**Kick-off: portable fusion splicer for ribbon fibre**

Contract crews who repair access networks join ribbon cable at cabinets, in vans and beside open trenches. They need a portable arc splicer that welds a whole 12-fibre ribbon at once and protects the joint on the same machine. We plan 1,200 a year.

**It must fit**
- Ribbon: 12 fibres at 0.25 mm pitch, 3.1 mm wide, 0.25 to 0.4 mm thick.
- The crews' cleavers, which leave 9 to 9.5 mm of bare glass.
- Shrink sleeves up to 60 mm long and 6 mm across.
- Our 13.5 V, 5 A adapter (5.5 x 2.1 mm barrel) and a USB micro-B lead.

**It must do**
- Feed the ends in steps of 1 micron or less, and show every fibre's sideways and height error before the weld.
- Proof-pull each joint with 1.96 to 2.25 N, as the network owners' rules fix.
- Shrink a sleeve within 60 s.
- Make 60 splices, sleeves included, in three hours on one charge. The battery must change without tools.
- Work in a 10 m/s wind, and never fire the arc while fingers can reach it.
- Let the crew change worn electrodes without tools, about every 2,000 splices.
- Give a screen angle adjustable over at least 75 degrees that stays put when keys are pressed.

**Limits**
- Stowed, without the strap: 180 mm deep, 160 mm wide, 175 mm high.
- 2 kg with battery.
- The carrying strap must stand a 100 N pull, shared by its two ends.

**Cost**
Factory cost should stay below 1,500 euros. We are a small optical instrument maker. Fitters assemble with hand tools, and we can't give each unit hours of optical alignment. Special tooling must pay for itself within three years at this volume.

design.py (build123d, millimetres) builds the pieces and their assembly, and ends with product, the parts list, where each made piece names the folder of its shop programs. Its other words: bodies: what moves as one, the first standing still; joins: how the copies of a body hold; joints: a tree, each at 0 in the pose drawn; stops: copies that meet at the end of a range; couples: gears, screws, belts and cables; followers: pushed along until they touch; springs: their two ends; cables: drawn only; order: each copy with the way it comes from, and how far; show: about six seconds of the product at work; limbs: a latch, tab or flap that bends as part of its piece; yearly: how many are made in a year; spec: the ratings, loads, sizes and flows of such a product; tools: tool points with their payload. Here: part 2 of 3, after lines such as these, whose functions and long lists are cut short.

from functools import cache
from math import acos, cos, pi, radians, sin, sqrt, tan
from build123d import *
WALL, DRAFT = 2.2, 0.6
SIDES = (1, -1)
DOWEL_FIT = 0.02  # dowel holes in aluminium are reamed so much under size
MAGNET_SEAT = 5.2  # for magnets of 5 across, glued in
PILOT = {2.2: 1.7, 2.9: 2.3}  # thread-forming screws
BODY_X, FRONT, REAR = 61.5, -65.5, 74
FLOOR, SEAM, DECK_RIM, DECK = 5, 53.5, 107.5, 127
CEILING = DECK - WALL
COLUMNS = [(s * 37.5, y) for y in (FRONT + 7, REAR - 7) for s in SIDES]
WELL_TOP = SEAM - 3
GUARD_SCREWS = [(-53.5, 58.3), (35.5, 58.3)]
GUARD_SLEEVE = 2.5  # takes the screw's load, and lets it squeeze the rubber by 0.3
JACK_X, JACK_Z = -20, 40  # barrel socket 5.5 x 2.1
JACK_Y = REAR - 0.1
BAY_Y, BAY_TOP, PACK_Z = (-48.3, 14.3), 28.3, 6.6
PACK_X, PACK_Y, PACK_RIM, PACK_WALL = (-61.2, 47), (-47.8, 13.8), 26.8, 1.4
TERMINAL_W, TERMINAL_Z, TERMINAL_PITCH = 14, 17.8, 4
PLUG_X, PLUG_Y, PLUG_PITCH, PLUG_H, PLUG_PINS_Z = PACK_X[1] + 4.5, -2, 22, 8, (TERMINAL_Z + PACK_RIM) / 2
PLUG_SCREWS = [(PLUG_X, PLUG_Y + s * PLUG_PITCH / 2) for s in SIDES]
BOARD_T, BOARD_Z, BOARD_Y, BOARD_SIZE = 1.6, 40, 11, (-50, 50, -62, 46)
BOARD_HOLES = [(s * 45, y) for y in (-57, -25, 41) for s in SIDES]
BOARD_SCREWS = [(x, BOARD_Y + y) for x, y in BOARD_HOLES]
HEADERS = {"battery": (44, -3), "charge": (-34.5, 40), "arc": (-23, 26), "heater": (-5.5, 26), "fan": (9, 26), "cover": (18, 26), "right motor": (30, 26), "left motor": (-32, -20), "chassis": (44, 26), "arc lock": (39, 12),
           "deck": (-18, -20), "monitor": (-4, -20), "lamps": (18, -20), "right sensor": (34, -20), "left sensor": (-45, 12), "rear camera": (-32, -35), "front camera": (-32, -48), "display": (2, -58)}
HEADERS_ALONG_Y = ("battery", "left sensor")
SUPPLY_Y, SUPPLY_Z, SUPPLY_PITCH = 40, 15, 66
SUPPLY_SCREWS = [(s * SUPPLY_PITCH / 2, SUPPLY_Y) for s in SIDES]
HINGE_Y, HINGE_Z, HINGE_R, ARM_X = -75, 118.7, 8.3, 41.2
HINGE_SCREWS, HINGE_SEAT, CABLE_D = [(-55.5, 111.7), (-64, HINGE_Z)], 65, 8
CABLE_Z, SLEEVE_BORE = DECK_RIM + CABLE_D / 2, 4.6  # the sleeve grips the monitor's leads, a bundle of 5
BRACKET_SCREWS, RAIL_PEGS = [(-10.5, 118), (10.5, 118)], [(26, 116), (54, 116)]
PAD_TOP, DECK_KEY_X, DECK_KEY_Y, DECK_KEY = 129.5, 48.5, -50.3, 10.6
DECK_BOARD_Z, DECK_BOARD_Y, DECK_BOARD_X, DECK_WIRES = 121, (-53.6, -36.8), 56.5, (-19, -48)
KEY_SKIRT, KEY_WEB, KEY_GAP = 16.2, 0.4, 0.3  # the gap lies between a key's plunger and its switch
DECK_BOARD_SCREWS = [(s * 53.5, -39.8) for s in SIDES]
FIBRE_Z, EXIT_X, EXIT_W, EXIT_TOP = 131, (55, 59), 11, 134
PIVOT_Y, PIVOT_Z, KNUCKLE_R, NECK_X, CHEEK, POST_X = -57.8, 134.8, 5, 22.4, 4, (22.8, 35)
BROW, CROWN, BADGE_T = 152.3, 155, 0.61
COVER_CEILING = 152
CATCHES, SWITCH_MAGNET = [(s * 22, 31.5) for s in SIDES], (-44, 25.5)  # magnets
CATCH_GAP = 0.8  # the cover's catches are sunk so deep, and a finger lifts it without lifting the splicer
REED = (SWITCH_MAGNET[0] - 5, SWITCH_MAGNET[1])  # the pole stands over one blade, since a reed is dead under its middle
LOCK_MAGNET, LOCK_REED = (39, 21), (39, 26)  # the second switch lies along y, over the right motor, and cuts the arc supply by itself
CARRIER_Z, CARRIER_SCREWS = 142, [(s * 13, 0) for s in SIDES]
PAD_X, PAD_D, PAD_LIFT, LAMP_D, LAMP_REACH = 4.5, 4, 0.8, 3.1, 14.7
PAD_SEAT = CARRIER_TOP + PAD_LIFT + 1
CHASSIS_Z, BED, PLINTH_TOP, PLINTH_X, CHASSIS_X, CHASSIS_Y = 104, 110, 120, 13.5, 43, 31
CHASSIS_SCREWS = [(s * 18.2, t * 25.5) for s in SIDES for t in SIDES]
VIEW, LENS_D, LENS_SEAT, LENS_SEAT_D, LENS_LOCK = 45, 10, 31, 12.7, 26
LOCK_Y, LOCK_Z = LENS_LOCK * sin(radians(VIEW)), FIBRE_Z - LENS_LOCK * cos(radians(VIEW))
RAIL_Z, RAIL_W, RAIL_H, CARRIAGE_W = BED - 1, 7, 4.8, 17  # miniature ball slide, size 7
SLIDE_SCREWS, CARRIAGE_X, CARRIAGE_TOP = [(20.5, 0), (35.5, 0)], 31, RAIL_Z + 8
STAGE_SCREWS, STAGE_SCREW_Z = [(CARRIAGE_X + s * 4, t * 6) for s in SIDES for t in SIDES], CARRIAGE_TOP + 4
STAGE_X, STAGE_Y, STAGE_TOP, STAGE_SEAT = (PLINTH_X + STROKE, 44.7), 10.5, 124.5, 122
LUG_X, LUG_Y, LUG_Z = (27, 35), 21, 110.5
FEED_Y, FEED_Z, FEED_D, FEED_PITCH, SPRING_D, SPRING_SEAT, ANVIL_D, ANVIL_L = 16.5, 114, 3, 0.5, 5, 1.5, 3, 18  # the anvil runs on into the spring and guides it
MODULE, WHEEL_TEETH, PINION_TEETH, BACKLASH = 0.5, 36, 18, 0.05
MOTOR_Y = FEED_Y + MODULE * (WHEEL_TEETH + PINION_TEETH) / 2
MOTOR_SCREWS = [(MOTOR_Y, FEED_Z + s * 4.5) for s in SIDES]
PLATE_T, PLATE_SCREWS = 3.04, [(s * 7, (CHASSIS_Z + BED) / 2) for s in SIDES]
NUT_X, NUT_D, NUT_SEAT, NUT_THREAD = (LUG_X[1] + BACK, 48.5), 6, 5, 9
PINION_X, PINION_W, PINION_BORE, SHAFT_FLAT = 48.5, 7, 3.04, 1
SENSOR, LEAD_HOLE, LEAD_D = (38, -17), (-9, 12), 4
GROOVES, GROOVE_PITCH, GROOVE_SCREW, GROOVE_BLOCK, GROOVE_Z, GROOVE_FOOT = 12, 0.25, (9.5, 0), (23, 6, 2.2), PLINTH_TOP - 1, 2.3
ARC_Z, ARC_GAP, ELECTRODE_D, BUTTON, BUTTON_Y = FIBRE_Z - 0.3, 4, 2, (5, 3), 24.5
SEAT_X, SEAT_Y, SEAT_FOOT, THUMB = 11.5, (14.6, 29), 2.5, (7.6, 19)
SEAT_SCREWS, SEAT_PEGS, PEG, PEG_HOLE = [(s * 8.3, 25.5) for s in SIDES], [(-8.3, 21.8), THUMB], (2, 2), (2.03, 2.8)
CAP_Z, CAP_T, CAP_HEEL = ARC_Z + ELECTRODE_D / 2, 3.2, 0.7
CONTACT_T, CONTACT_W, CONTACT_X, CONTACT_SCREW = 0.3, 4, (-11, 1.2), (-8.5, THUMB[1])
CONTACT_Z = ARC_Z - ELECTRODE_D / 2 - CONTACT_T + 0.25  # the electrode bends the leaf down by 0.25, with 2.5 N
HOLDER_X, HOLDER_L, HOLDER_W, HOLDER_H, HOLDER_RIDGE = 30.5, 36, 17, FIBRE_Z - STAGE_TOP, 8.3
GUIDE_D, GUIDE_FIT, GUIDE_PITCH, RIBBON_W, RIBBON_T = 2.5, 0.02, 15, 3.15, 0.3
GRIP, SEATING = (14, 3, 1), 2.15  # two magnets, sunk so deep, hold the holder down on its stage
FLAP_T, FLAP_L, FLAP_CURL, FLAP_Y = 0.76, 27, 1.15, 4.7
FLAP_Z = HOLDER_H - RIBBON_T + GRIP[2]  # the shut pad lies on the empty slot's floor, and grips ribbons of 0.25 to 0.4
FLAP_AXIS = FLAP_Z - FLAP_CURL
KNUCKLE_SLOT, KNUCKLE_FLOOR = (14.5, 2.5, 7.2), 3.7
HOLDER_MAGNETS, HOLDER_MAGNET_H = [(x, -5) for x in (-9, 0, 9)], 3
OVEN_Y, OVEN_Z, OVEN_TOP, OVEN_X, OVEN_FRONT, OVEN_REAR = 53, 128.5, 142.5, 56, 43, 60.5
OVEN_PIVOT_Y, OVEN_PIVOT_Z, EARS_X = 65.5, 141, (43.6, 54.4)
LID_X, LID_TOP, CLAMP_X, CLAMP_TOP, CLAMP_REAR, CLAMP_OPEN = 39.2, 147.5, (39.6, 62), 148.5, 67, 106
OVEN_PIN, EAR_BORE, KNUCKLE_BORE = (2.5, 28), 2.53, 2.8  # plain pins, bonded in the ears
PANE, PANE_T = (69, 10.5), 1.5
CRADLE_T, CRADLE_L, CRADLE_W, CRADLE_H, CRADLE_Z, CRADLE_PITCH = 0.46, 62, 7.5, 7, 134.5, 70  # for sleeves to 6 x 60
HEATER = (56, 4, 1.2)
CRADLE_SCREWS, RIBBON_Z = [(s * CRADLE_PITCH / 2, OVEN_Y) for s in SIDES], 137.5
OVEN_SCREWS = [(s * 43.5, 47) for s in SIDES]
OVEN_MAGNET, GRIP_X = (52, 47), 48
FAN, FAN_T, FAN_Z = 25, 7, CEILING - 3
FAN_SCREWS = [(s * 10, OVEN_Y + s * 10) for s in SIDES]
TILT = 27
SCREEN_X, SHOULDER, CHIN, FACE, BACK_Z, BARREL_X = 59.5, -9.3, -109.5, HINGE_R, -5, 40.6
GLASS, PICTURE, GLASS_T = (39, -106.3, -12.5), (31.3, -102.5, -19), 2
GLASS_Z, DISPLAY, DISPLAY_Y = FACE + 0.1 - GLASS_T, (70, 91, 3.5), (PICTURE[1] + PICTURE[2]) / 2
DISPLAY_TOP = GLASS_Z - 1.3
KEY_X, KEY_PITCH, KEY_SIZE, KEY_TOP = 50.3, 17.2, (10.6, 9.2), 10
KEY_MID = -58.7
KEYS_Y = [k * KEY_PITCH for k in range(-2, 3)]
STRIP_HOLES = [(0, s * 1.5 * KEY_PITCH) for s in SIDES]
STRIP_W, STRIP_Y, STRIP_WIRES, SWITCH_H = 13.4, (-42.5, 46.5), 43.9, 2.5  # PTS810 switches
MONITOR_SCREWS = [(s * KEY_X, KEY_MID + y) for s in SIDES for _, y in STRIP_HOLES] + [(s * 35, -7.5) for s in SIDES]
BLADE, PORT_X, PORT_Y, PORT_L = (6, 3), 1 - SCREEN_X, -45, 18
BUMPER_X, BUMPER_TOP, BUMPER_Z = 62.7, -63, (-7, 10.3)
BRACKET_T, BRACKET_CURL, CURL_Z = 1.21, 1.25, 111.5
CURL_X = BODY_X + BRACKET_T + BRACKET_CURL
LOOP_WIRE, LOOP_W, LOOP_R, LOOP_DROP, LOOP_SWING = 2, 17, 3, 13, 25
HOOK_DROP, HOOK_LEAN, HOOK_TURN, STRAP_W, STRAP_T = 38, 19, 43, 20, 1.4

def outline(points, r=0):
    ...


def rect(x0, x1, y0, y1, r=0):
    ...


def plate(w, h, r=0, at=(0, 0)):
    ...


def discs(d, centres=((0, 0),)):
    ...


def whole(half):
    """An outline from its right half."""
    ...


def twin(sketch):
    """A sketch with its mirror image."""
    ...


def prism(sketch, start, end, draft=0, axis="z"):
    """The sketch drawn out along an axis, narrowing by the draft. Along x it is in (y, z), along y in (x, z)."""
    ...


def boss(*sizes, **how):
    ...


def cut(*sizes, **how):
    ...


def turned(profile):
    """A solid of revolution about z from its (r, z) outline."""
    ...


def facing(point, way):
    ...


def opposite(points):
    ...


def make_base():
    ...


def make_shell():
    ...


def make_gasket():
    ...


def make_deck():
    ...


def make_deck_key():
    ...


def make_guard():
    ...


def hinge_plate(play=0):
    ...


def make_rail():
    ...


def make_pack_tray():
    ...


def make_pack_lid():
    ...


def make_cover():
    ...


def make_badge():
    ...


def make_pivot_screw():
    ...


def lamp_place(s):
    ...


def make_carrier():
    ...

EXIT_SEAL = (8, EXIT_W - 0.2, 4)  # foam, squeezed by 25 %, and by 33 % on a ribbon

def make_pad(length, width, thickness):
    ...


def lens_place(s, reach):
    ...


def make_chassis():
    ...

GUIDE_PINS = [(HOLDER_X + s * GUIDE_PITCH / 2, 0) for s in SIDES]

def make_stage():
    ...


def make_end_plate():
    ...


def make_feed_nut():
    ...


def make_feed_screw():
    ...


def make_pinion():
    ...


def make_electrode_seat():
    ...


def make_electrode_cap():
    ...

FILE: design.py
def make_contact():
    with BuildPart() as contact:
        boss(rect(*CONTACT_X, THUMB[1] - CONTACT_W / 2, THUMB[1] + CONTACT_W / 2, 1), 0, CONTACT_T)
        cut(discs(2.3, [CONTACT_SCREW]), 0, CONTACT_T)
    return contact.part

# Ribbon holder

def knuckle_slot(front=KNUCKLE_SLOT[1]):
    return rect(-KNUCKLE_SLOT[0], KNUCKLE_SLOT[0], front, KNUCKLE_SLOT[2], 1.7)


def make_holder():
    with BuildPart() as holder:
        boss(plate(HOLDER_L, HOLDER_W, 1), 0, HOLDER_RIDGE)
        cut(rect(-20, 20, -10, KNUCKLE_SLOT[1]), HOLDER_H, HOLDER_RIDGE)
        cut(knuckle_slot(), KNUCKLE_FLOOR, HOLDER_RIDGE)
        cut(knuckle_slot(0), HOLDER_H, HOLDER_RIDGE)  # lets the flap's full width down
        cut(plate(40, RIBBON_W), HOLDER_H - RIBBON_T, HOLDER_H)
        cut(discs(MAGNET_SEAT, HOLDER_MAGNETS), FLAP_Z - HOLDER_MAGNET_H, HOLDER_H)
        cut(discs(MAGNET_SEAT), 0, SEATING)
        cut(discs(GUIDE_D + GUIDE_FIT, opposite([(GUIDE_PITCH / 2, 0)])), 0, HOLDER_H)  # reamed in one set-up with the ribbon's groove
        cut(discs(2 - DOWEL_FIT, [(FLAP_Y, FLAP_AXIS)]), -20, 20, axis="x")
    return holder.part


def curl(radius, thickness, angle):
    """The section of a rolled edge about the origin: it starts on +y and runs clockwise."""
    with BuildSketch() as sketch:
        with BuildLine():
            inner, outer = (CenterArc((0, 0), r, 90, -angle) for r in (radius, radius + thickness))
            Line(inner @ 0, outer @ 0)
            Line(inner @ 1, outer @ 1)
        make_face()
    return sketch.sketch


CURL = 270
FLAP_PLAN = [(6, -15.2), (7.5, -12.6), (FLAP_L / 2, -12.6), (FLAP_L / 2, 0)]


def make_flap():
    with BuildPart() as flap:  # about its pin
        boss(outline(whole(FLAP_PLAN)), FLAP_CURL, FLAP_CURL + FLAP_T)
        boss(curl(FLAP_CURL, FLAP_T, CURL), -FLAP_L / 2, FLAP_L / 2, axis="x")
    return flap.part


# Sleeve oven

def oven_plan(inset=0):
    x, front, rear = OVEN_X - inset, OVEN_FRONT + inset, OVEN_REAR - inset
    return outline(whole([(31 + inset, front + 2.5), (33 + inset, front), (x, front), (x, rear)]))


KEEPER, OVEN_STOP = (-48.5, 136.5), 138


def oven_troughs():
    """The rooms for the cradle, for the heater on its ledges and, out to both ends, for the ribbon."""
    return [prism(plate(CRADLE_PITCH + 7, CRADLE_W + 1.5, at=(0, OVEN_Y)), OVEN_TOP, CRADLE_Z, DRAFT), prism(plate(CRADLE_L + 2, HEATER[1] + 2, at=(0, OVEN_Y)), CRADLE_Z, CRADLE_Z - HEATER[2]),
            prism(plate(2 * OVEN_X + 4, 5, at=(0, OVEN_Y)), OVEN_TOP, RIBBON_Z, DRAFT)]


def oven_end_notches():
    return prism(twin(plate(5, 7.5, at=(OVEN_X, OVEN_Y - 0.5))), OVEN_Z, OVEN_Z + 3, DRAFT)


def oven_front():
    """(sketch, y that it reaches): the slot of the front pin, and air outlets"""
    return [(plate(12.2, 1.55, at=KEEPER), OVEN_FRONT + 0.8), *((plate(14, 3, 1, (x, 133)), OVEN_FRONT + 5.5) for x in (-18, 0, 18))]


def make_oven_body(reamed=True):
    with BuildPart() as oven:
        boss(oven_plan(), OVEN_Z, OVEN_TOP, DRAFT)
        cut(oven_plan(2), OVEN_Z, OVEN_TOP - 2, DRAFT)
        add(oven_end_notches(), mode=Mode.SUBTRACT)
        for x in EARS_X:
            boss(twin(rect(x - 1.55, x + 1.55, OVEN_REAR - 1, OVEN_PIVOT_Y + 2.8)), OVEN_Z, OVEN_PIVOT_Z + 2.8, DRAFT)
        for x in (31.5, EARS_X[1]):  # lid and clamps fall back on these
            boss(twin(rect(x - 1.55, x + 1.55, OVEN_REAR - 1, OVEN_PIVOT_Y + 5.5)), OVEN_Z, OVEN_STOP, DRAFT)
        if reamed:
            cut(discs(EAR_BORE, [(OVEN_PIVOT_Y, OVEN_PIVOT_Z)]), -OVEN_X, OVEN_X, axis="x")
        boss(discs(6, OVEN_SCREWS), OVEN_TOP - 2, OVEN_Z, DRAFT)
        boss(twin(rect(CRADLE_L / 2 + 1, CRADLE_PITCH / 2 + 5.5, OVEN_Y - 6, OVEN_REAR - 1)), OVEN_TOP - 1, CRADLE_Z - 2, DRAFT)  # the cradle's seats
        boss(twin(rect(HEATER[0] / 2 - 2.5, CRADLE_L / 2 + 2, OVEN_Y - 6, OVEN_REAR - 1)), OVEN_TOP - 1, CRADLE_Z - HEATER[2] - 1.8, DRAFT)  # the heater's ledges
        boss(twin(rect(CRADLE_PITCH / 2 + 4, OVEN_X - 1, OVEN_Y - 4.5, OVEN_Y + 4)), OVEN_TOP - 1, RIBBON_Z - 2, DRAFT)
        boss(discs(4.4, CRADLE_SCREWS), CRADLE_Z, OVEN_Z + 0.5, DRAFT)
        boss(twin(rect(OVEN_MAGNET[0] - 4, OVEN_X - 1, OVEN_FRONT + 1, OVEN_Y - 4)), OVEN_TOP - 1, OVEN_TOP - 3.5)
        for trough in oven_troughs():
            add(trough, mode=Mode.SUBTRACT)
        cut(discs(PILOT[2.2], CRADLE_SCREWS), CRADLE_Z, OVEN_Z)
        cut(discs(PILOT[2.9], OVEN_SCREWS), OVEN_Z, OVEN_Z + 7.5)
        cut(twin(discs(MAGNET_SEAT, [OVEN_MAGNET])), OVEN_TOP, OVEN_TOP - 2)
        for sketch, depth in oven_front():
            cut(sketch, OVEN_FRONT - 1, depth, axis="y")
    return oven.part


def lid_plan():
    return outline(whole([(LID_X, OVEN_FRONT + 1), (LID_X, CLAMP_REAR), (29, CLAMP_REAR), (26, OVEN_REAR + 0.5)]))


def oven_knuckle(top):
    with BuildSketch() as sketch:
        add(discs(5.8, [(OVEN_PIVOT_Y, OVEN_PIVOT_Z)]))
        add(rect(OVEN_PIVOT_Y, CLAMP_REAR, OVEN_PIVOT_Z, top))
    return sketch.sketch


def make_oven_lid():
    under = LID_TOP - 2
    with BuildPart() as lid:
        boss(lid_plan(), OVEN_TOP, LID_TOP, DRAFT)
        fillet(lid.edges().group_by(Axis.Z)[-1], 0.8)
        cut(plate(2 * LID_X + 4, 12, at=(0, OVEN_Y - 0.5)), OVEN_TOP, under)
        cut(rect(-LID_X - 2, LID_X + 2, OVEN_REAR + 0.5, CLAMP_REAR + 1), OVEN_TOP, under)
        boss(twin(rect(LID_X - 3, LID_X + 4, OVEN_FRONT + 3.1, OVEN_FRONT + 6)), OVEN_TOP, CLAMP_TOP - 2.05, DRAFT)  # by these lugs the clamps shut it and keep it shut
        boss(twin(rect(LID_X - 4.2, LID_X - 0.2, OVEN_PIVOT_Y - 2.8, CLAMP_REAR - 0.1)), under, OVEN_PIVOT_Z, DRAFT)
        for s in SIDES:
            boss(oven_knuckle(under), s * (LID_X - 4.1), s * (LID_X - 0.3), axis="x")
        cut(discs(KNUCKLE_BORE, [(OVEN_PIVOT_Y, OVEN_PIVOT_Z)]), -LID_X, LID_X, axis="x")
        cut(plate(PANE[0] + 0.2, PANE[1] + 0.2, 1.6, (0, OVEN_Y - 0.3)), LID_TOP, LID_TOP - 0.8)
        cut(plate(PANE[0] - 4, PANE[1] - 4, 1, (0, OVEN_Y - 0.3)), LID_TOP, under)
    return lid.part


def make_oven_pane():
    with BuildPart() as pane:
        boss(plate(*PANE, 1.5), 0, PANE_T)
        fillet(pane.edges().group_by(Axis.Z)[-1], 0.6)
    return pane.part


def make_oven_clamp(right=True):
    (x0, x1), under, low = CLAMP_X, CLAMP_TOP - 2, OVEN_PIVOT_Z - 3
    with BuildPart() as clamp:
        boss(outline([(x0, 46), (44.5, 44), (57, 40.8), (x1 + 1.5, 40.8), (x1, 45), (x1, CLAMP_REAR), (x0, CLAMP_REAR)], 1), under, CLAMP_TOP)
        fillet(clamp.edges().group_by(Axis.Z)[-1], 0.7)
        boss(rect(x1 - 3.5, x1, 44.5, CLAMP_REAR, 0.8), under, low, DRAFT)  # outer skirt
        boss(rect(x0, x0 + 2.2, OVEN_PIVOT_Y - 3, CLAMP_REAR), under, low, DRAFT)
        for a, b in ((x0, x0 + 2.2), (x1 - 3.5, x1)):
            boss(oven_knuckle(under), a, b, axis="x")
        boss(plate(GRIP[0], GRIP[1] + 0.2, at=(GRIP_X, OVEN_Y)), under, RIBBON_Z + GRIP[2], DRAFT)
        boss(discs(7.4, [OVEN_MAGNET]), under, OVEN_TOP, DRAFT)
        boss(outline([(44.2, 44.8), (50.5, 43.1), (50.5, 44.6), (44.2, 46.3)]), under, OVEN_TOP + 0.2, DRAFT)  # front skirt
        cut(discs(MAGNET_SEAT, [OVEN_MAGNET]), OVEN_TOP, OVEN_TOP + 2)
        cut(discs(4, [OVEN_MAGNET]), OVEN_TOP, under)
        cut(discs(KNUCKLE_BORE, [(OVEN_PIVOT_Y, OVEN_PIVOT_Z)]), x0 - 1, x1 + 1, axis="x")
        if right:
            cut(rect(44.5, 60.5, 48, 65, 1.5), CLAMP_TOP, CLAMP_TOP - 0.25)  # for the warning label
        else:
            boss(rect(41, 49.5, 47.5, 55), CLAMP_TOP, CLAMP_TOP + 0.8, 20)  # thumb ridges
            boss(rect(44, 47.5, 47.8, 54.7), CLAMP_TOP, CLAMP_TOP + 2, 20)
    return clamp.part if right else clamp.part.mirror(Plane.YZ)


CRADLE_R = 0.5


def cradle_holes():
    """The slot lets the cradle grow as it heats."""
    with BuildSketch() as sketch:
        add(discs(2.3, [(CRADLE_PITCH / 2, 0)]))
        with Locations((-CRADLE_PITCH / 2, 0)):
            SlotOverall(3.1, 2.3)
    return sketch.sketch


def make_cradle():
    half = CRADLE_W / 2
    with BuildPart() as cradle:
        boss(rect(-half, half, 0, 20, CRADLE_R + CRADLE_T), -CRADLE_L / 2, CRADLE_L / 2, axis="x")
        cut(rect(CRADLE_T - half, half - CRADLE_T, CRADLE_T, 20, CRADLE_R), -CRADLE_L, CRADLE_L, axis="x")
        split(bisect_by=Plane.XY.offset(CRADLE_H), keep=Keep.BOTTOM)
        boss(plate(CRADLE_PITCH + 5, CRADLE_W - 2 * (CRADLE_R + CRADLE_T)), 0, CRADLE_T)
        cut(cradle_holes(), 0, CRADLE_T)
    return cradle.part


# Monitor

def monitor_plan(inset=0):
    x, top, low = SCREEN_X - inset, SHOULDER - inset, CHIN + inset
    with BuildSketch() as sketch:
        add(rect(-x, x, low, top, 5 - inset))
        add(rect(inset - BARREL_X, BARREL_X - inset, top - 1, 0))
    return sketch.sketch


def barrel(inset, way):
    half = BARREL_X - inset
    return prism(discs(2 * (HINGE_R - inset)), -half, half, axis="x") & prism(plate(2 * half, 30), 0, way * 12, DRAFT)

def monitor_notches(way):
    """In the rim of each half: the seats of the hinge blades, and the port with a scoop for a finger nail."""
    low, top, out = PORT_Y - PORT_L / 2, PORT_Y + PORT_L / 2, -SCREEN_X - 4
    port = outline([(out, low), (4 - SCREEN_X, low), (4 - SCREEN_X, top), (PORT_X + 0.2, top), (PORT_X + 0.2, top + 1.5), (-SCREEN_X - 0.2, top + 3.5), (out, top + 3.5)])
    return [prism(twin(rect(29, 42, -BLADE[0] / 2, BLADE[0] / 2)), 0, way * BLADE[1] / 2), prism(port, 0, 1.5 if way > 0 else BACK_Z + WALL)]

def monitor_shell(way, depth):
    with BuildPart() as shell:
        boss(monitor_plan(), 0, way * depth, DRAFT)
        rim = shell.edges().group_by(Axis.Z)[-1 if way > 0 else 0]
        fillet([e for e in rim if e.center().Y < SHOULDER - 0.5], 1)
        add(barrel(0, way))
        cut(monitor_plan(WALL), 0, way * (depth - WALL), DRAFT)
        add(barrel(WALL, way), mode=Mode.SUBTRACT)
        for x in (31, 35):  # with the end wall these carry the hinge blades
            add(prism(twin(plate(WALL, 16, at=(x, 0))), way * 7, 0, DRAFT) & (barrel(1, way) + prism(monitor_plan(1), 0, way * (depth - 1))))
        add(monitor_notches(way), mode=Mode.SUBTRACT)
    return shell.part


def glass_plan(play=0):
    x, low, top = GLASS
    return rect(-x - play, x + play, low - play, top + play, 4.5 + play)


def make_monitor_front():
    with BuildPart() as front:
        add(monitor_shell(1, FACE))
        boss(glass_plan(1.4), FACE, FACE + 0.4, 20)
        boss(glass_plan(1.8), FACE - WALL, DISPLAY_TOP)
        cut(glass_plan(0.15), FACE + 1, GLASS_Z)
        cut(rect(-PICTURE[0], *PICTURE), FACE, DISPLAY_TOP)
        cut(twin(rect(KEY_X - 7, KEY_X + 7, -103.5, -16.5, 2.5)), FACE, FACE - 0.3)
        for y in KEYS_Y:
            cut(twin(plate(KEY_SIZE[0] + 0.5, KEY_SIZE[1] + 0.5, 2.3, (KEY_X, KEY_MID + y))), FACE, FACE - WALL)
        boss(discs(4.6, MONITOR_SCREWS[:4]), FACE - WALL, BOARD_T, DRAFT)
        boss(discs(4.6, MONITOR_SCREWS[4:]), FACE - WALL, 0, DRAFT)
        cut(discs(PILOT[2.2], MONITOR_SCREWS), 0, FACE - 1.3)
        boss(twin(rect(35.3, 36.6, -95, -25)), DISPLAY_TOP, DISPLAY_TOP - 2.5)  # these locate the display
    return front.part


MONITOR_SEAT = -3


def cable_slot():
    return prism(plate(8, 18, at=(0, 1)), -HINGE_R - 1, 0, DRAFT)


def make_monitor_back():
    with BuildPart() as back:
        add(monitor_shell(-1, -BACK_Z))
        boss(discs(7, MONITOR_SCREWS), BACK_Z + 1, 0, DRAFT)
        for y0, y1 in ((-100, -55), (-30, -22)):  # these carry the display
            boss(twin(rect(32.5, 34, y0, y1)), BACK_Z + WALL, DISPLAY_TOP - DISPLAY[2], DRAFT)
        for s in SIDES:  # a pocket for the USB socket
            boss(outline([(x, PORT_Y + s * y) for x, y in ((PORT_X + 1.5, 4.1), (PORT_X + 6, 4.1), (PORT_X + 6, 2), (PORT_X + 7.4, 2), (PORT_X + 7.4, 5.4), (PORT_X + 1.5, 5.4))][::s]), BACK_Z + WALL, -0.3)
        cut(discs(2.4, MONITOR_SCREWS), 0, BACK_Z)
        cut(discs(4.6, MONITOR_SCREWS), -HINGE_R, MONITOR_SEAT)
        add(cable_slot(), mode=Mode.SUBTRACT)
    return back.part


def make_glass():
    with BuildPart() as glass:
        boss(glass_plan(), 0, GLASS_T)
    return glass.part


def make_key_mat():
    web = FACE - WALL - BOARD_T
    with BuildPart() as mat:
        boss(plate(STRIP_W, 5 * KEY_PITCH - 1.4, 1), 0, web)
        for y in KEYS_Y:
            cut(plate(STRIP_W + 1, KEY_SIZE[1] + 3.6, at=(0, y)), 0, web - KEY_WEB)
            boss(plate(*KEY_SIZE, 2, (0, y)), web, KEY_TOP - BOARD_T)
            boss(discs(3, [(0, y)]), web, SWITCH_H + KEY_GAP)
        fillet(mat.edges().group_by(Axis.Z)[-1], 0.7)
        cut(discs(4.9, STRIP_HOLES), 0, web)
    return mat.part


def bumper_rooms():
    """The monitor's lower edge, and what stays bare of its front and back."""
    bare = outline(whole([(40, CHIN + 1.7), (43, CHIN + 3.7), (SCREEN_X - 2, CHIN + 4.5), (SCREEN_X - 2, 0)]), 1)
    return [prism(rect(-SCREEN_X, SCREEN_X, CHIN, 0, 5), BACK_Z, FACE), prism(bare, *BUMPER_Z)]


def make_bumper():
    low, high = BUMPER_Z
    with BuildPart() as bumper:
        boss(outline(whole([(41, CHIN - 5), (43.5, CHIN - 3.3), (BUMPER_X, CHIN - 3), (BUMPER_X, BUMPER_TOP + 8)]), 4.5), low, high)
        fillet(bumper.faces().filter_by(Axis.Z).edges(), 1.3)
        split(bisect_by=Plane.XZ.offset(-BUMPER_TOP))
        add(bumper_rooms(), mode=Mode.SUBTRACT)
        for s in SIDES:
            cut(rect(CHIN + 4, BUMPER_TOP - 6, -2.5, 4.5, 1), s * BUMPER_X, s * (BUMPER_X - 1.2), axis="x")
    return bumper.part


USB = (6.9, 1.85)  # USB 2.0 micro-B
FLAP_FOOT = BACK_Z + WALL + 0.05


def make_port_flap():
    end, face, wall = PORT_L / 2 - 0.1, -SCREEN_X - 0.2, WALL - SCREEN_X
    with BuildPart() as flap:
        boss(rect(face, PORT_X, -end, end), FLAP_FOOT, 1.45)
        boss(outline([(face, end - 2.5), (face - 0.4, end - 1.5), (face - 0.4, end + 0.8), (face + 0.5, end + 0.8), (face + 0.5, end)]), FLAP_FOOT, 1.45)  # its lip stands over the scoop
        boss(outline([(PORT_X, end - 1.5), (wall + 1.5, end - 1.5), (wall + 1.5, end - 0.3), (wall + 0.1, end + 0.6), (wall + 0.1, end), (PORT_X, end)]), FLAP_FOOT, -0.3)  # catch
        boss(rect(PORT_X, wall + 9, -end, 1.2 - end), FLAP_FOOT, -0.3)  # a tether, whose head stays behind the wall
        boss(rect(wall + 7, wall + 9, -end - 4, -end), FLAP_FOOT, -0.3)
    return flap.part


# Strap fittings

BRACKET_PLAN = [(6, CURL_Z), (6, 114), (15, 114), (15, 122.2)]


def make_bracket():
    with BuildPart() as bracket:  # y along the body, z up, its back on x = 0
        boss(outline(whole(BRACKET_PLAN)), 0, BRACKET_T, axis="x")
        fillet([e for e in bracket.edges().filter_by(Axis.X) if abs(e.center().Y) > 10], 1)
        cut(discs(3.4, BRACKET_SCREWS), 0, BRACKET_T, axis="x")
        roll = Rot(Z=90) * curl(BRACKET_CURL, BRACKET_T, CURL).mirror(Plane.YZ)
        boss(Pos(CURL_X - BODY_X, CURL_Z) * Sketch([-f for f in roll.faces()]), -BRACKET_PLAN[0][0], BRACKET_PLAN[0][0], axis="y")
    return bracket.part


LOOP_GAP = 0.4


def make_loop():
    half = LOOP_W / 2
    with BuildPart() as loop:  # a D of wire, open inside the bracket's curl
        with BuildLine() as path:
            straight = Line((LOOP_GAP / 2, 0), (half - LOOP_R, 0))
            corner = JernArc(straight @ 1, (1, 0), LOOP_R, -90)
            leg = Line(corner @ 1, (half, half - LOOP_DROP))
            JernArc(leg @ 1, (0, -1), half, -90)
            mirror(about=Plane.YZ)
        with BuildSketch(Plane.YZ.offset(LOOP_GAP / 2)):
            Circle(LOOP_WIRE / 2)
        sweep(path=path.wire())
    return loop.part


# Circuit boards

def board_plans():
    """Outline and screw holes of each board."""
    return {"control": (rect(*BOARD_SIZE, 3), 3.2, BOARD_HOLES),
            "keys": (rect(-STRIP_W / 2, STRIP_W / 2, *STRIP_Y, 2), 2.4, STRIP_HOLES),
            "deck": (outline(whole([(43, DECK_BOARD_Y[0]), (43, -59), (DECK_BOARD_X, -59), (DECK_BOARD_X, DECK_BOARD_Y[1])]), 1.5), 2.4, DECK_BOARD_SCREWS)}


def make_board(kind):
    plan, d, holes = board_plans()[kind]
    with BuildPart() as board:
        boss(plan, 0, BOARD_T)
        cut(discs(d, holes), 0, BOARD_T)
    return board.part


# Bought parts, by their outsides

@cache
def cap_screw(d, length):
    head, key = {1.6: (3, 1.5), 2: (3.8, 1.5), 2.5: (4.5, 2), 3: (5.5, 2.5), 4: (7, 3)}[d]
    with BuildPart() as screw:
        boss(discs(head), 0, d)
        chamfer(screw.edges().group_by(Axis.Z)[-1], d / 12)
        boss(discs(d), 0, -length)
        cut(hexagon(key), d, 0.45 * d)
    return screw.part


def hexagon(flats):
    with BuildSketch() as sketch:
        RegularPolygon(flats / 2, 6, major_radius=False)
    return sketch.sketch


@cache
def tapping_screw(d, length):
    r, h = {2.2: (2.1, 1.8), 2.9: (2.75, 2.4)}[d]
    with BuildPart() as screw:
        add(turned([(0, -length), (0.1 * d, -length), (d / 2, 0.8 * d - length), (d / 2, 0), (r, 0), (r, 0.6 * h), (0.66 * r, h), (0, h)]))
        for size in ((d, 0.5), (0.5, d)):
            cut(plate(*size), h, h / 2)
    return screw.part


def make_set_screw():
    with BuildPart() as screw:
        boss(discs(3), 0, -6)
        cut(hexagon(1.5), 0, -2.3)
    return screw.part


def make_nut():
    with BuildPart() as nut:
        boss(hexagon(13), 0, 4)
        cut(discs(8), 0, 4)
    return nut.part


@cache
def tube(outer, inner, start, end):
    """Inserts, washers, magnets, dowels and coil springs."""
    return turned([(inner / 2, start), (outer / 2, start), (outer / 2, end), (inner / 2, end)])


def make_thumb_screw():
    with BuildPart() as screw:
        add(turned([(0, -8), (1.5, -8), (1.5, 0), (4, 0), (4, 3.6), (3.6, 4), (0, 4)]))
        cut(discs(0.8, [(4 * cos(k * pi / 8), 4 * sin(k * pi / 8)) for k in range(16)]), 0, 4)
    return screw.part


def make_electrode():
    r, length = ELECTRODE_D / 2, BUTTON_Y - ARC_GAP / 2
    return turned([(0, 0), (0.05, 0), (r, 3.5), (r, length), (BUTTON[0] / 2, length), (BUTTON[0] / 2, length + BUTTON[1]), (0, length + BUTTON[1])])


def make_groove_block():
    with BuildPart() as block:
        boss(plate(*GROOVE_BLOCK), GROOVE_Z, GROOVE_Z + GROOVE_FOOT)
        boss(twin(plate(5, GROOVE_BLOCK[1], at=(PAD_X, 0))), GROOVE_Z, FIBRE_Z)
        cut(discs(2.3, opposite([GROOVE_SCREW])), GROOVE_Z, FIBRE_Z)
        with BuildSketch(Plane.YZ.offset(-8)):
            with Locations((0, FIBRE_Z)), GridLocations(GROOVE_PITCH, 0, GROOVES, 1):
                Rectangle(0.14, 0.14, rotation=45)
        extrude(amount=16, mode=Mode.SUBTRACT)
    return block.part


def make_clamp_pad():
    high = PAD_SEAT - FIBRE_Z
    return turned([(0, 0), (PAD_D / 2, 0), (PAD_D / 2, high - 1), (3, high - 1), (3, high), (1.3, high), (1.3, high + 2), (0, high + 2)])


def make_camera():
    with BuildPart() as camera:  # z from the fibre outward
        add(turned([(0, 21.5), (3, 21.5), (3, 21), (LENS_D / 2 - 0.015, 21), (LENS_D / 2 - 0.015, LENS_SEAT), (6, LENS_SEAT), (6, 56), (0, 56)]))
        boss(plate(18, 18, 2), 56, 64)
    return camera.part


def make_slide_rail():
    with BuildPart() as rail:
        boss(rect(PLINTH_X + 2.5, CHASSIS_X - 0.2, -RAIL_W / 2, RAIL_W / 2), RAIL_Z, RAIL_Z + RAIL_H)
        cut(discs(3, SLIDE_SCREWS), RAIL_Z, RAIL_Z + RAIL_H)
        for s in SIDES:
            cut(plate(1.6, 1.2, at=(s * RAIL_W / 2, RAIL_Z + 3.2)), 0, 50, axis="x")
    return rail.part


def make_carriage():
    with BuildPart() as carriage:
        boss(plate(22.5, CARRIAGE_W, at=(CARRIAGE_X, 0)), RAIL_Z + 1.5, CARRIAGE_TOP)
        cut(plate(RAIL_W + 0.06, 2 * RAIL_H + 0.06, at=(0, RAIL_Z)), 0, 50, axis="x")
        for s in SIDES:
            boss(plate(1.54, 1.14, at=(s * RAIL_W / 2, RAIL_Z + 3.2)), CARRIAGE_X - 11.25, CARRIAGE_X + 11.25, axis="x")
        cut(discs(2, STAGE_SCREWS), CARRIAGE_TOP, CARRIAGE_TOP - 2.5)
    return carriage.part


def make_motor():
    with BuildPart() as motor:
        boss(plate(10, 12), 0, -9)
        boss(discs(15), -9, -20)
        boss(discs(4), 0, 0.7)
        cut(discs(3.06), 0.7, -3)
        cut(discs(1.6, opposite([(0, 4.5)])), 0, -3)
    return motor.part


def make_motor_shaft():
    with BuildPart() as shaft:
        boss(discs(3), -3, 10)
        cut(rect(SHAFT_FLAT, 2, -2, 2), 2, 10)
    return shaft.part


def make_sensor():
    with BuildPart() as sensor:
        boss(rect(-3, 8, -3, 5.5, 0.5), 0, 2)
        boss(rect(3, 8, 2.8, 5.5), 0, 12)  # sees the stage's rear edge pass
        cut(discs(2.2), 0, 2)
    return sensor.part


def make_hinge():
    with BuildPart() as hinge:
        boss(hinge_plate(), BODY_X, BODY_X + 1.5, axis="x")
        boss(discs(5.1, HINGE_SCREWS), BODY_X, HINGE_SEAT, axis="x")
        cut(discs(3.2, HINGE_SCREWS), BODY_X, HINGE_SEAT, axis="x")
        boss(discs(11.5, [(HINGE_Y, HINGE_Z)]), BODY_X, 46, axis="x")
        cut(discs(7, [(HINGE_Y, HINGE_Z)]), 46, 58, axis="x")
    return hinge.part


def make_hinge_shaft():
    with BuildPart() as shaft:
        boss(discs(7), BARREL_X + 0.2, 58, axis="x")
        boss(plate(*BLADE), 29, BARREL_X + 0.2, axis="x")
        chamfer(shaft.edges().group_by(Axis.X)[0], 0.7)
    return shaft.part


def make_unit(length, width, height, pitch=0, ear=0, hole=0):
    """A boxed unit on z = 0, with two screw ears if it has them."""
    with BuildPart() as unit:
        boss(plate(length, width, min(1, width / 4)), 0, height)
        if pitch:
            boss(plate(pitch + 8, 8, 1), 0, ear)
            cut(discs(hole, opposite([(pitch / 2, 0)])), 0, height)
    return unit.part


TERMINALS_Y = [k * TERMINAL_PITCH for k in (-1, 0, 1)]


def make_pack_plug():
    with BuildPart() as plug:
        add(make_unit(PLUG_PITCH + 6, 7, PLUG_H))
        cut(discs(2.4, opposite([(PLUG_PITCH / 2, 0)])), 0, PLUG_H)
        boss(discs(1.6, [(x, PLUG_PINS_Z - BAY_TOP + PLUG_H) for x in TERMINALS_Y]), 3.5, 4.3, axis="y")  # sprung pins, as pressed in by 1.4 of their stroke of 2
    return plug.part


def make_pack_terminals():
    with BuildPart() as block:  # the pack's end face is x = 0; flanges on both sides of its wall, and three sunk pads
        boss(rect(-2.5, 1, -TERMINAL_W / 2 - 1, TERMINAL_W / 2 + 1), TERMINAL_Z, PACK_RIM)
        for s in SIDES:
            cut(plate(PACK_WALL + 0.15, 2, at=(-PACK_WALL / 2 - 0.075, s * (TERMINAL_W / 2 + 1))), TERMINAL_Z, PACK_RIM)
        for y in TERMINALS_Y:
            cut(plate(3, 6, at=(y, PLUG_PINS_Z)), 1, 0.2, axis="x")
    return block.part


def make_bush(d, bore, length):
    """Its flange stands on z = 0, and its lip catches behind the wall."""
    return turned([(bore / 2, -length - 0.6), (d / 2 - 0.1, -length - 0.6), (d / 2 + 0.5, -length), (d / 2, -length), (d / 2, 0), (d / 2 + 0.8, 0), (d / 2 + 0.8, 1), (bore / 2, 1)])


def make_fan():
    with BuildPart() as fan:
        boss(plate(FAN, FAN, 2), 0, FAN_T)
        cut(discs(FAN - 2), 0, FAN_T)
        boss(discs(11), 0, FAN_T - 0.5)
        for size in ((FAN, 1.5), (1.5, FAN)):
            boss(plate(*size), 0, 1)
        cut(discs(2.6, [(10 * s, 10 * t) for s in SIDES for t in SIDES]), 0, FAN_T)
    return fan.part


def make_usb_socket():
    with BuildPart() as socket:
        boss(rect(-4, 4, BACK_Z + WALL, -0.1), PORT_X, PORT_X + 6, axis="x")
        cut(plate(*USB, 0.4, (0, -1.45)), PORT_X, PORT_X + 4.5, axis="x")
    return socket.part


def make_lamp():
    with BuildPart() as lamp:
        add(turned([(0, 0), (1.9, 0), (1.9, 1), (1.5, 1), (1.5, 3.7), (1, 4.8), (0, 5.15)]))
        boss(twin(plate(0.5, 0.5, at=(1.25, 0))), 0, -4)
    return lamp.part


def wire_ring(plan, d):
    """Round wire bent to a closed outline."""
    path = plan.wire()
    return Solid.sweep(Face(Wire.make_circle(d / 2, Plane(path @ 0, z_dir=path % 0))), path)


def make_hook():
    with BuildPart() as hook:  # hangs along -y from the inside of its eye
        with BuildSketch(mode=Mode.PRIVATE) as eye:
            Polygon(*whole([(3, -23), (6.5, 1.4)]), align=None)
            fillet(eye.vertices().group_by(Axis.Y)[-1], 5.3)
            fillet(eye.vertices().group_by(Axis.Y)[0], 2)
        add(wire_ring(eye.sketch, 2.8))
        boss(rect(-5, 5, -25.5, -20, 1), -2, 2)
        boss(outline([(-2.4, -21), (-1, -21), (-1.2, -8.5), (-5, -5.5), (-5.4, -6.7), (-2.6, -9)]), -0.8, 0.8)  # gate
        boss(discs(7.5), -25, -29.5, axis="y")  # swivel
        with BuildSketch(mode=Mode.PRIVATE) as bail:
            add(rect(-12.2, 12.2, -HOOK_DROP, -27))
            fillet(bail.vertices().group_by(Axis.Y)[-1], 8.8)
            fillet(bail.vertices().group_by(Axis.Y)[0], 1.9)
        add(wire_ring(bail.sketch, 2.8))
    return hook.part


def loop_place(s):
    return Rot(Z=90 - 90 * s) * Pos(CURL_X, 0, CURL_Z) * Rot(Y=-LOOP_SWING) * Rot(Z=90) * Rot(X=90)


def hook_place(s):
    seat = (loop_place(s) * Pos(0, LOOP_WIRE / 2 + 0.45 - LOOP_DROP)).position
    return Pos(seat) * Rot(Y=-s * HOOK_LEAN) * Rot(Z=s * HOOK_TURN) * Rot(X=90)


STRAP_RUN = [((85, 7, 47), (1, 1, 0.1)), ((87, 15, 35), (1, 1, 0)), ((85, 22, 30), (1, 0.7, 0.1)), ((83, 36, 26), (1, 0.2, 0.5)), ((82, 56, 20), (0.8, 0, 1)),
             ((77, 74, 15), (0.5, 0.2, 1)), ((60, 84, 12), (0, 0, 1)), ((25, 90, 11), (0, 0, 1))]


def make_strap():
    eye = hook_place(1) * Pos(0, -HOOK_DROP)
    half = [((eye * Pos(0, -drop)).position, eye.x_axis.direction) for drop in (2, 7)] + [(Vector(p), Vector(a)) for p, a in STRAP_RUN]
    run = half + [(Vector(-p.X, p.Y, p.Z), Vector(-a.X, a.Y, a.Z)) for p, a in reversed(half)]
    ways = [run[min(k + 1, len(run) - 1)][0] - run[max(k - 1, 0)][0] for k in range(len(run))]
    with BuildPart() as strap:
        loft([Plane(p, x_dir=a - a.project_to_line(w), z_dir=w) * plate(STRAP_W - 0.4, STRAP_T).face() for (p, a), w in zip(run, ways)])
        for s in SIDES:  # sewn round the bails
            add(hook_place(s) * Pos(0, -HOOK_DROP) * Rot(Y=90) * tube(2.8 + 2 * STRAP_T, 2.8, -STRAP_W / 2, STRAP_W / 2))
    return strap.part


# Places

UP, DOWN = (0, 0, 1), (0, 0, -1)
HALVES = [Location(), Rot(Z=180)]
MONITOR = Pos(0, HINGE_Y, HINGE_Z) * Rot(X=90 - TILT)
STRIPS = [MONITOR * Pos(s * KEY_X, KEY_MID) for s in SIDES]
HOLDERS = [Pos(s * HOLDER_X, 0, STAGE_TOP) for s in SIDES]
ALONG_X = Plane.YZ.location
PAD_SPRING = dict(wire=0.25, outer=3.5, active_coils=5, free_length=8.5, fitted_length=COVER_CEILING - PAD_SEAT)  # 0.5 N
STAGE_SPRING = dict(wire=0.35, outer=SPRING_D, active_coils=20, free_length=47.3, fitted_length=LUG_X[0] - PLINTH_X + 2 * SPRING_SEAT)  # 2.14 to 2.21 N over the last 1 of the stroke, where the weld is made
CELLS, CELLS_END, SUPPLY, REED_Z = (102.5, 58, 17.7), PACK_X[1] - 4, (56, 30, 18), CEILING - 3


def coil(spring):
    return tube(spring["outer"], spring["outer"] - 2 * spring["wire"], 0, spring["fitted_length"])


def set_at(piece, places, z, way=UP, frames=(Location(),)):
    return [frame * facing((x, y, z), way) * piece for frame in frames for x, y in places]


def on_sides(piece, places, x):
    return [facing((s * x, y, z), (s, 0, 0)) * piece for s in SIDES for y, z in places]


def on_halves(piece, place=Location()):
    return [half * place * piece for half in HALVES]


if __name__ == "__main__":
    insert, magnet, grip = tube(4, 3, -4, 0), tube(5, 0, 0, 2), make_pad(*GRIP)
    rail, hinge, hinge_shaft, holder, flap = make_rail(), make_hinge(), make_hinge_shaft(), make_holder(), make_flap()
    deck_key, key_mat, key_board, loop, hook = make_deck_key(), make_key_mat(), make_board("keys"), make_loop(), make_hook()

    lamp, camera, clamp_pad, pivot_screw, reed = make_lamp(), make_camera(), make_clamp_pad(), make_pivot_screw(), make_unit(14, 3, 3)
    motor_place, mesh = Pos(CHASSIS_X, MOTOR_Y, FEED_Z) * ALONG_X, Rot(Z=180 / PINION_TEETH)
    assembly = Compound(children=[
        Location() * make_base(),  # Base-1

        Location() * make_shell(),  # Shell-1
        Location() * make_deck(),  # Deck-1
        *set_at(cap_screw(4, 65), COLUMNS, WELL_TOP, DOWN),  # Body screw
        *set_at(tube(5, 4, -4, 0), COLUMNS, DECK_RIM, DOWN),  # Body insert
        Location() * make_guard(),  # Lower guard-1
        *on_sides(insert, GUARD_SCREWS, BODY_X),  # Guard insert
        *on_sides(tube(4, 3.1, 0, GUARD_SLEEVE), GUARD_SCREWS, BODY_X),  # Guard sleeve
        *on_sides(cap_screw(3, 6), GUARD_SCREWS, BODY_X + GUARD_SLEEVE),  # Guard screw
        Location() * rail,  # Right rail-1
        Location() * rail.mirror(Plane.YZ),  # Left rail-1
        *on_sides(insert, HINGE_SCREWS + BRACKET_SCREWS, BODY_X),  # Side insert
        *on_sides(tube(7, 3.2, 0, 0.5), HINGE_SCREWS, HINGE_SEAT),  # Washer
        *on_sides(cap_screw(3, 8), HINGE_SCREWS, HINGE_SEAT + 0.5),  # Rail screw
        *on_halves(make_bracket(), Pos(BODY_X, 0)),  # Strap bracket
        *on_sides(cap_screw(3, 6), BRACKET_SCREWS, BODY_X + BRACKET_T),  # Bracket screw
        *[loop_place(s) * loop for s in SIDES],  # Strap loop
        *[hook_place(s) * hook for s in SIDES],  # Swivel hook
        Location() * make_strap(),  # Strap-1
        Location() * make_pack_tray(),  # Battery tray-1
        Location() * make_pack_lid(),  # Battery lid-1
        Pos(CELLS_END - CELLS[0] / 2, sum(PACK_Y) / 2, PACK_Z + 1.2) * make_unit(*CELLS),  # Cell block-1
        Pos(PACK_X[1], PLUG_Y) * make_pack_terminals(),  # Pack terminals-1
        Pos(PLUG_X, PLUG_Y, BAY_TOP - PLUG_H) * Rot(Z=90) * make_pack_plug(),  # Battery connector-1
        *set_at(tapping_screw(2.2, 13), PLUG_SCREWS, BAY_TOP - PLUG_H, DOWN),  # Connector screw
        Pos(0, BOARD_Y, BOARD_Z) * make_board("control"),  # Control board-1
        *set_at(tapping_screw(2.9, 9.5), BOARD_SCREWS, BOARD_Z + BOARD_T),  # Board screw
        Pos(0, SUPPLY_Y, SUPPLY_Z) * make_unit(*SUPPLY, SUPPLY_PITCH, 2.5, 3.2),  # Arc supply-1
        *set_at(tapping_screw(2.9, 9.5), SUPPLY_SCREWS, SUPPLY_Z + 2.5),  # Supply screw
        facing((JACK_X, JACK_Y, JACK_Z), (0, 1, 0)) * turned([(0, -13), (3.25, -13), (3.25, -8), (4, -8), (4, 0), (5, 0), (5, 2), (2.8, 2), (2.8, -7), (1, -7), (1, 1), (0, 1)]),  # DC socket-1
        facing((JACK_X, JACK_Y - WALL - 0.1, JACK_Z), (0, -1, 0)) * make_nut(),  # Socket nut-1
        Pos(0, 0, DECK_BOARD_Z) * make_board("deck"),  # Deck board-1
        *set_at(tapping_screw(2.2, 6.5), DECK_BOARD_SCREWS, DECK_BOARD_Z, DOWN),  # Deck board screw
        *[Pos(s * DECK_KEY_X, DECK_KEY_Y, DECK_BOARD_Z + BOARD_T) * Rot(Z=45 * s - 45) * deck_key for s in SIDES],  # Deck key
        *set_at(magnet, CATCHES, DECK - 2),  # Deck magnet
        *[place * reed for place in (Pos(*REED, REED_Z), Pos(*LOCK_REED, REED_Z) * Rot(Z=90))],  # Cover switch
        facing((0, FRONT + WALL + 0.7, CABLE_Z), (0, 1, 0)) * make_bush(CABLE_D, SLEEVE_BORE, 3.2),  # Cable sleeve-1
        Location() * make_chassis(),  # Chassis-1
        *set_at(insert, CHASSIS_SCREWS, BED, DOWN),  # Chassis insert
        *set_at(cap_screw(3, 10), CHASSIS_SCREWS, CHASSIS_Z, DOWN),  # Chassis screw
        *set_at(make_bush(LEAD_D, 2.1, PLINTH_TOP - CHASSIS_Z), opposite([LEAD_HOLE]), CHASSIS_Z, DOWN),  # Lead grommet
        Pos(0, 0, PLINTH_TOP) * make_gasket(),  # Well gasket-1
        Location() * make_groove_block(),  # Groove block-1
        *set_at(cap_screw(2, 6), opposite([GROOVE_SCREW]), GROOVE_Z + GROOVE_FOOT),  # Groove screw
        *on_halves(make_electrode_seat()),  # Electrode seat
        *set_at(cap_screw(2.5, 8), opposite(SEAT_SCREWS), PLINTH_TOP + SEAT_FOOT),  # Seat screw
        *set_at(insert, opposite([THUMB]), CAP_Z - CAP_HEEL),  # Seat insert
        *on_halves(make_contact(), Pos(0, 0, CONTACT_Z)),  # Contact
        *set_at(tapping_screw(2.2, 5), opposite([CONTACT_SCREW]), CONTACT_Z + CONTACT_T),  # Contact screw
        *on_halves(make_electrode(), facing((0, ARC_GAP / 2, ARC_Z), (0, 1, 0))),  # Electrode
        *on_halves(make_electrode_cap(), Pos(0, 0, CAP_Z)),  # Electrode cap
        *set_at(make_thumb_screw(), opposite([THUMB]), CAP_Z + CAP_T),  # Thumb screw
        *[facing(*lens_place(s, 0)) * camera for s in SIDES],  # Camera
        *on_halves(make_set_screw(), facing((-LENS_D / 2 - 6, LOCK_Y, LOCK_Z), (-1, 0, 0))),  # Camera screw
        *on_halves(make_slide_rail()),  # Slide rail
        *on_halves(make_carriage()),  # Slide carriage
        *set_at(cap_screw(3, 8), opposite(SLIDE_SCREWS), CHASSIS_Z, DOWN),  # Slide screw
        *on_halves(make_stage()),  # Stage
        *set_at(cap_screw(2, 6), opposite(STAGE_SCREWS), STAGE_SCREW_Z),  # Stage screw
        *set_at(tube(GUIDE_D, 0, 0, 8), opposite(GUIDE_PINS), STAGE_TOP - 5),  # Guide pin
        *on_halves(tube(ANVIL_D, 0, 0, ANVIL_L), Pos(LUG_X[1] - ANVIL_L, FEED_Y, FEED_Z) * ALONG_X),  # Anvil
        *on_halves(coil(STAGE_SPRING), Pos(PLINTH_X - SPRING_SEAT, FEED_Y, FEED_Z) * ALONG_X),  # Stage spring
        *on_halves(make_end_plate(), Pos(CHASSIS_X, 0) * ALONG_X),  # End plate
        *set_at(cap_screw(2.5, 8), PLATE_SCREWS, CHASSIS_X + PLATE_T, frames=[half * ALONG_X for half in HALVES]),  # Plate screw
        *on_halves(make_feed_nut(), facing((NUT_X[1], FEED_Y, FEED_Z), (-1, 0, 0))),  # Feed nut
        *on_halves(make_feed_screw(), Pos(LUG_X[1], FEED_Y, FEED_Z) * ALONG_X),  # Feed screw
        *on_halves(make_motor(), motor_place),  # Feed motor
        *on_halves(make_motor_shaft(), motor_place * mesh),  # Motor shaft
        *set_at(cap_screw(1.6, 5), MOTOR_SCREWS, CHASSIS_X + PLATE_T, frames=[half * ALONG_X for half in HALVES]),  # Motor screw
        *on_halves(make_pinion(), Pos(PINION_X, MOTOR_Y, FEED_Z) * ALONG_X * mesh),  # Pinion
        *on_halves(make_sensor(), Pos(*SENSOR, BED)),  # Home sensor
        *set_at(cap_screw(2, 6), opposite([SENSOR]), BED + 2),  # Sensor screw
        *[place * holder for place in HOLDERS],  # Ribbon holder
        *[place * Pos(0, FLAP_Y, FLAP_AXIS) * flap for place in HOLDERS],  # Holder flap
        *[place * Pos(-HOLDER_L / 2, FLAP_Y, FLAP_AXIS) * ALONG_X * tube(2, 0, 0, HOLDER_L) for place in HOLDERS],  # Flap pin
        *[place * Pos(0, 0, FLAP_Z - GRIP[2]) * grip for place in HOLDERS],  # Holder pad
        *set_at(tube(5, 0, 0, HOLDER_MAGNET_H), HOLDER_MAGNETS, FLAP_Z - HOLDER_MAGNET_H, frames=HOLDERS),  # Holder magnet
        *[place * Pos(0, 0, SEATING - 2) * magnet for place in HOLDERS],  # Seating magnet
        *[place * Pos(0, 0, -SEATING) * magnet for place in HOLDERS],  # Stage magnet
        Location() * make_cover(),  # Wind cover-1
        Pos(0, 0, CROWN - BADGE_T) * make_badge(),  # Badge-1
        *on_sides(pivot_screw, [(PIVOT_Y, PIVOT_Z)], POST_X[1]),  # Pivot screw
        *set_at(magnet, CATCHES, DECK + CATCH_GAP) + set_at(magnet, [SWITCH_MAGNET, LOCK_MAGNET], DECK),  # Cover magnet
        *on_halves(make_pad(*EXIT_SEAL), Pos(EXIT_X[1] - 0.5 - EXIT_SEAL[0] / 2, 0, EXIT_TOP - EXIT_SEAL[2])),  # Exit seal
        Location() * make_carrier(),  # Clamp carrier-1
        *set_at(tapping_screw(2.2, 6.5), CARRIER_SCREWS, CARRIER_Z, DOWN),  # Carrier screw
        *on_halves(clamp_pad, Pos(PAD_X, 0, FIBRE_Z)),  # Fibre clamp
        *on_halves(coil(PAD_SPRING), Pos(PAD_X, 0, PAD_SEAT)),  # Clamp spring
        *[facing(*lamp_place(s)) * Pos(0, 0, -1) * lamp for s in SIDES],  # Lamp
        Location() * make_oven_body(),  # Oven body-1
        *set_at(tapping_screw(2.9, 9.5), OVEN_SCREWS, CEILING, DOWN),  # Oven screw
        Pos(0, OVEN_Y, CRADLE_Z) * make_cradle(),  # Oven cradle-1
        *set_at(tapping_screw(2.2, 5), CRADLE_SCREWS, CRADLE_Z + CRADLE_T),  # Cradle screw
        Pos(0, OVEN_Y, CRADLE_Z - HEATER[2]) * make_unit(*HEATER),  # Heater-1
        Pos(0, OVEN_Y, FAN_Z - FAN_T) * make_fan(),  # Fan-1
        *set_at(tapping_screw(2.2, 13), FAN_SCREWS, FAN_Z - FAN_T, DOWN),  # Fan screw
        Location() * make_oven_lid(),  # Oven lid-1
        Pos(0, OVEN_Y - 0.3, LID_TOP - 0.8) * make_oven_pane(),  # Oven window-1
        Location() * make_oven_clamp(),  # Right clamp-1
        Location() * make_oven_clamp(False),  # Left clamp-1
        *on_sides(tube(OVEN_PIN[0], 0, 0, OVEN_PIN[1]), [(OVEN_PIVOT_Y, OVEN_PIVOT_Z)], CLAMP_X[1] - OVEN_PIN[1]),  # Oven pin
        *[Pos(s * GRIP_X, OVEN_Y, RIBBON_Z) * grip for s in SIDES],  # Clamp pad
        *[Pos(s * OVEN_MAGNET[0], OVEN_MAGNET[1], OVEN_TOP - 2) * magnet for s in SIDES],  # Oven magnet
        *[Pos(s * OVEN_MAGNET[0], OVEN_MAGNET[1], OVEN_TOP) * magnet for s in SIDES],  # Clamp magnet
        Pos(KEEPER[0] - 6, OVEN_FRONT + 0.05, KEEPER[1]) * ALONG_X * tube(1.5, 0, 0, 12),  # Oven front pin-1
        MONITOR * make_monitor_front(),  # Monitor front-1
        MONITOR * make_monitor_back(),  # Monitor back-1
        *set_at(tapping_screw(2.2, 9.5), MONITOR_SCREWS, MONITOR_SEAT, DOWN, [MONITOR]),  # Monitor screw
        MONITOR * Pos(0, 0, GLASS_Z) * make_glass(),  # Screen window-1
        MONITOR * Pos(0, DISPLAY_Y, DISPLAY_TOP - DISPLAY[2]) * make_unit(*DISPLAY),  # Display-1
        *[place * key_board for place in STRIPS],  # Key board
        *[place * Pos(0, 0, BOARD_T) * key_mat for place in STRIPS],  # Key mat
        MONITOR * Pos(0, PORT_Y) * make_usb_socket(),  # USB socket-1
        MONITOR * Pos(0, PORT_Y) * make_port_flap(),  # Port flap-1
        MONITOR * make_bumper(),  # Monitor bumper-1
        Location() * hinge,  # Right hinge-1
        Location() * hinge.mirror(Plane.YZ),  # Left hinge-1
        MONITOR * hinge_shaft,  # Right hinge shaft-1
        MONITOR * Rot(Z=180) * hinge_shaft,  # Left hinge shaft-1
    ])


def made(folder, material, finish, **more):
    return {"folder": folder, "material": material, "finish": finish, **more}


def bought(name, material, finish, grams, **more):
    return {"bought": name, "material": material, "finish": finish, "grams": grams, **more}


def tapped(d, pitch, places, start, end):
    return [{"male": False, "d": d, "pitch": pitch, "from": [x, y, start], "to": [x, y, end]} for x, y in places]


def shank(d, pitch, start, end):
    return {"male": True, "d": d, "pitch": pitch, "from": [0, 0, start], "to": [0, 0, end]}


def each(name, *numbers):
    return [f"{name}-{n}" for n in numbers]


def nth(name, count, k):
    """The copies of that name on side k, 1 or 2."""
    return each(name, *range(count * (k - 1) + 1, count * k + 1))


def every(name, count):
    return nth(name, count, 1)


def joined(copies, to, how):
    return [[copy, to, how] for copy in copies]


def put(copies, way=None, travel=40, **more):
    return {"put": [copies] if isinstance(copies, str) else copies, **({"from": list(way), "travel": travel} if way else {}), **more}


def group(name, *steps):
    return {"group": name, "steps": list(steps)}


def on_monitor(*points):
    return [(*(MONITOR * Pos(*point)).position, "monitor") for point in points]


def header(name, off=0):
    """The way down onto a header of the control board, so far along it from its middle."""
    x, y = HEADERS[name]
    x, y = (x, y + off) if name in HEADERS_ALONG_Y else (x + off, y)
    return [(x, BOARD_Y + y, BOARD_Z + BOARD_T + rise) for rise in (14, 0)]
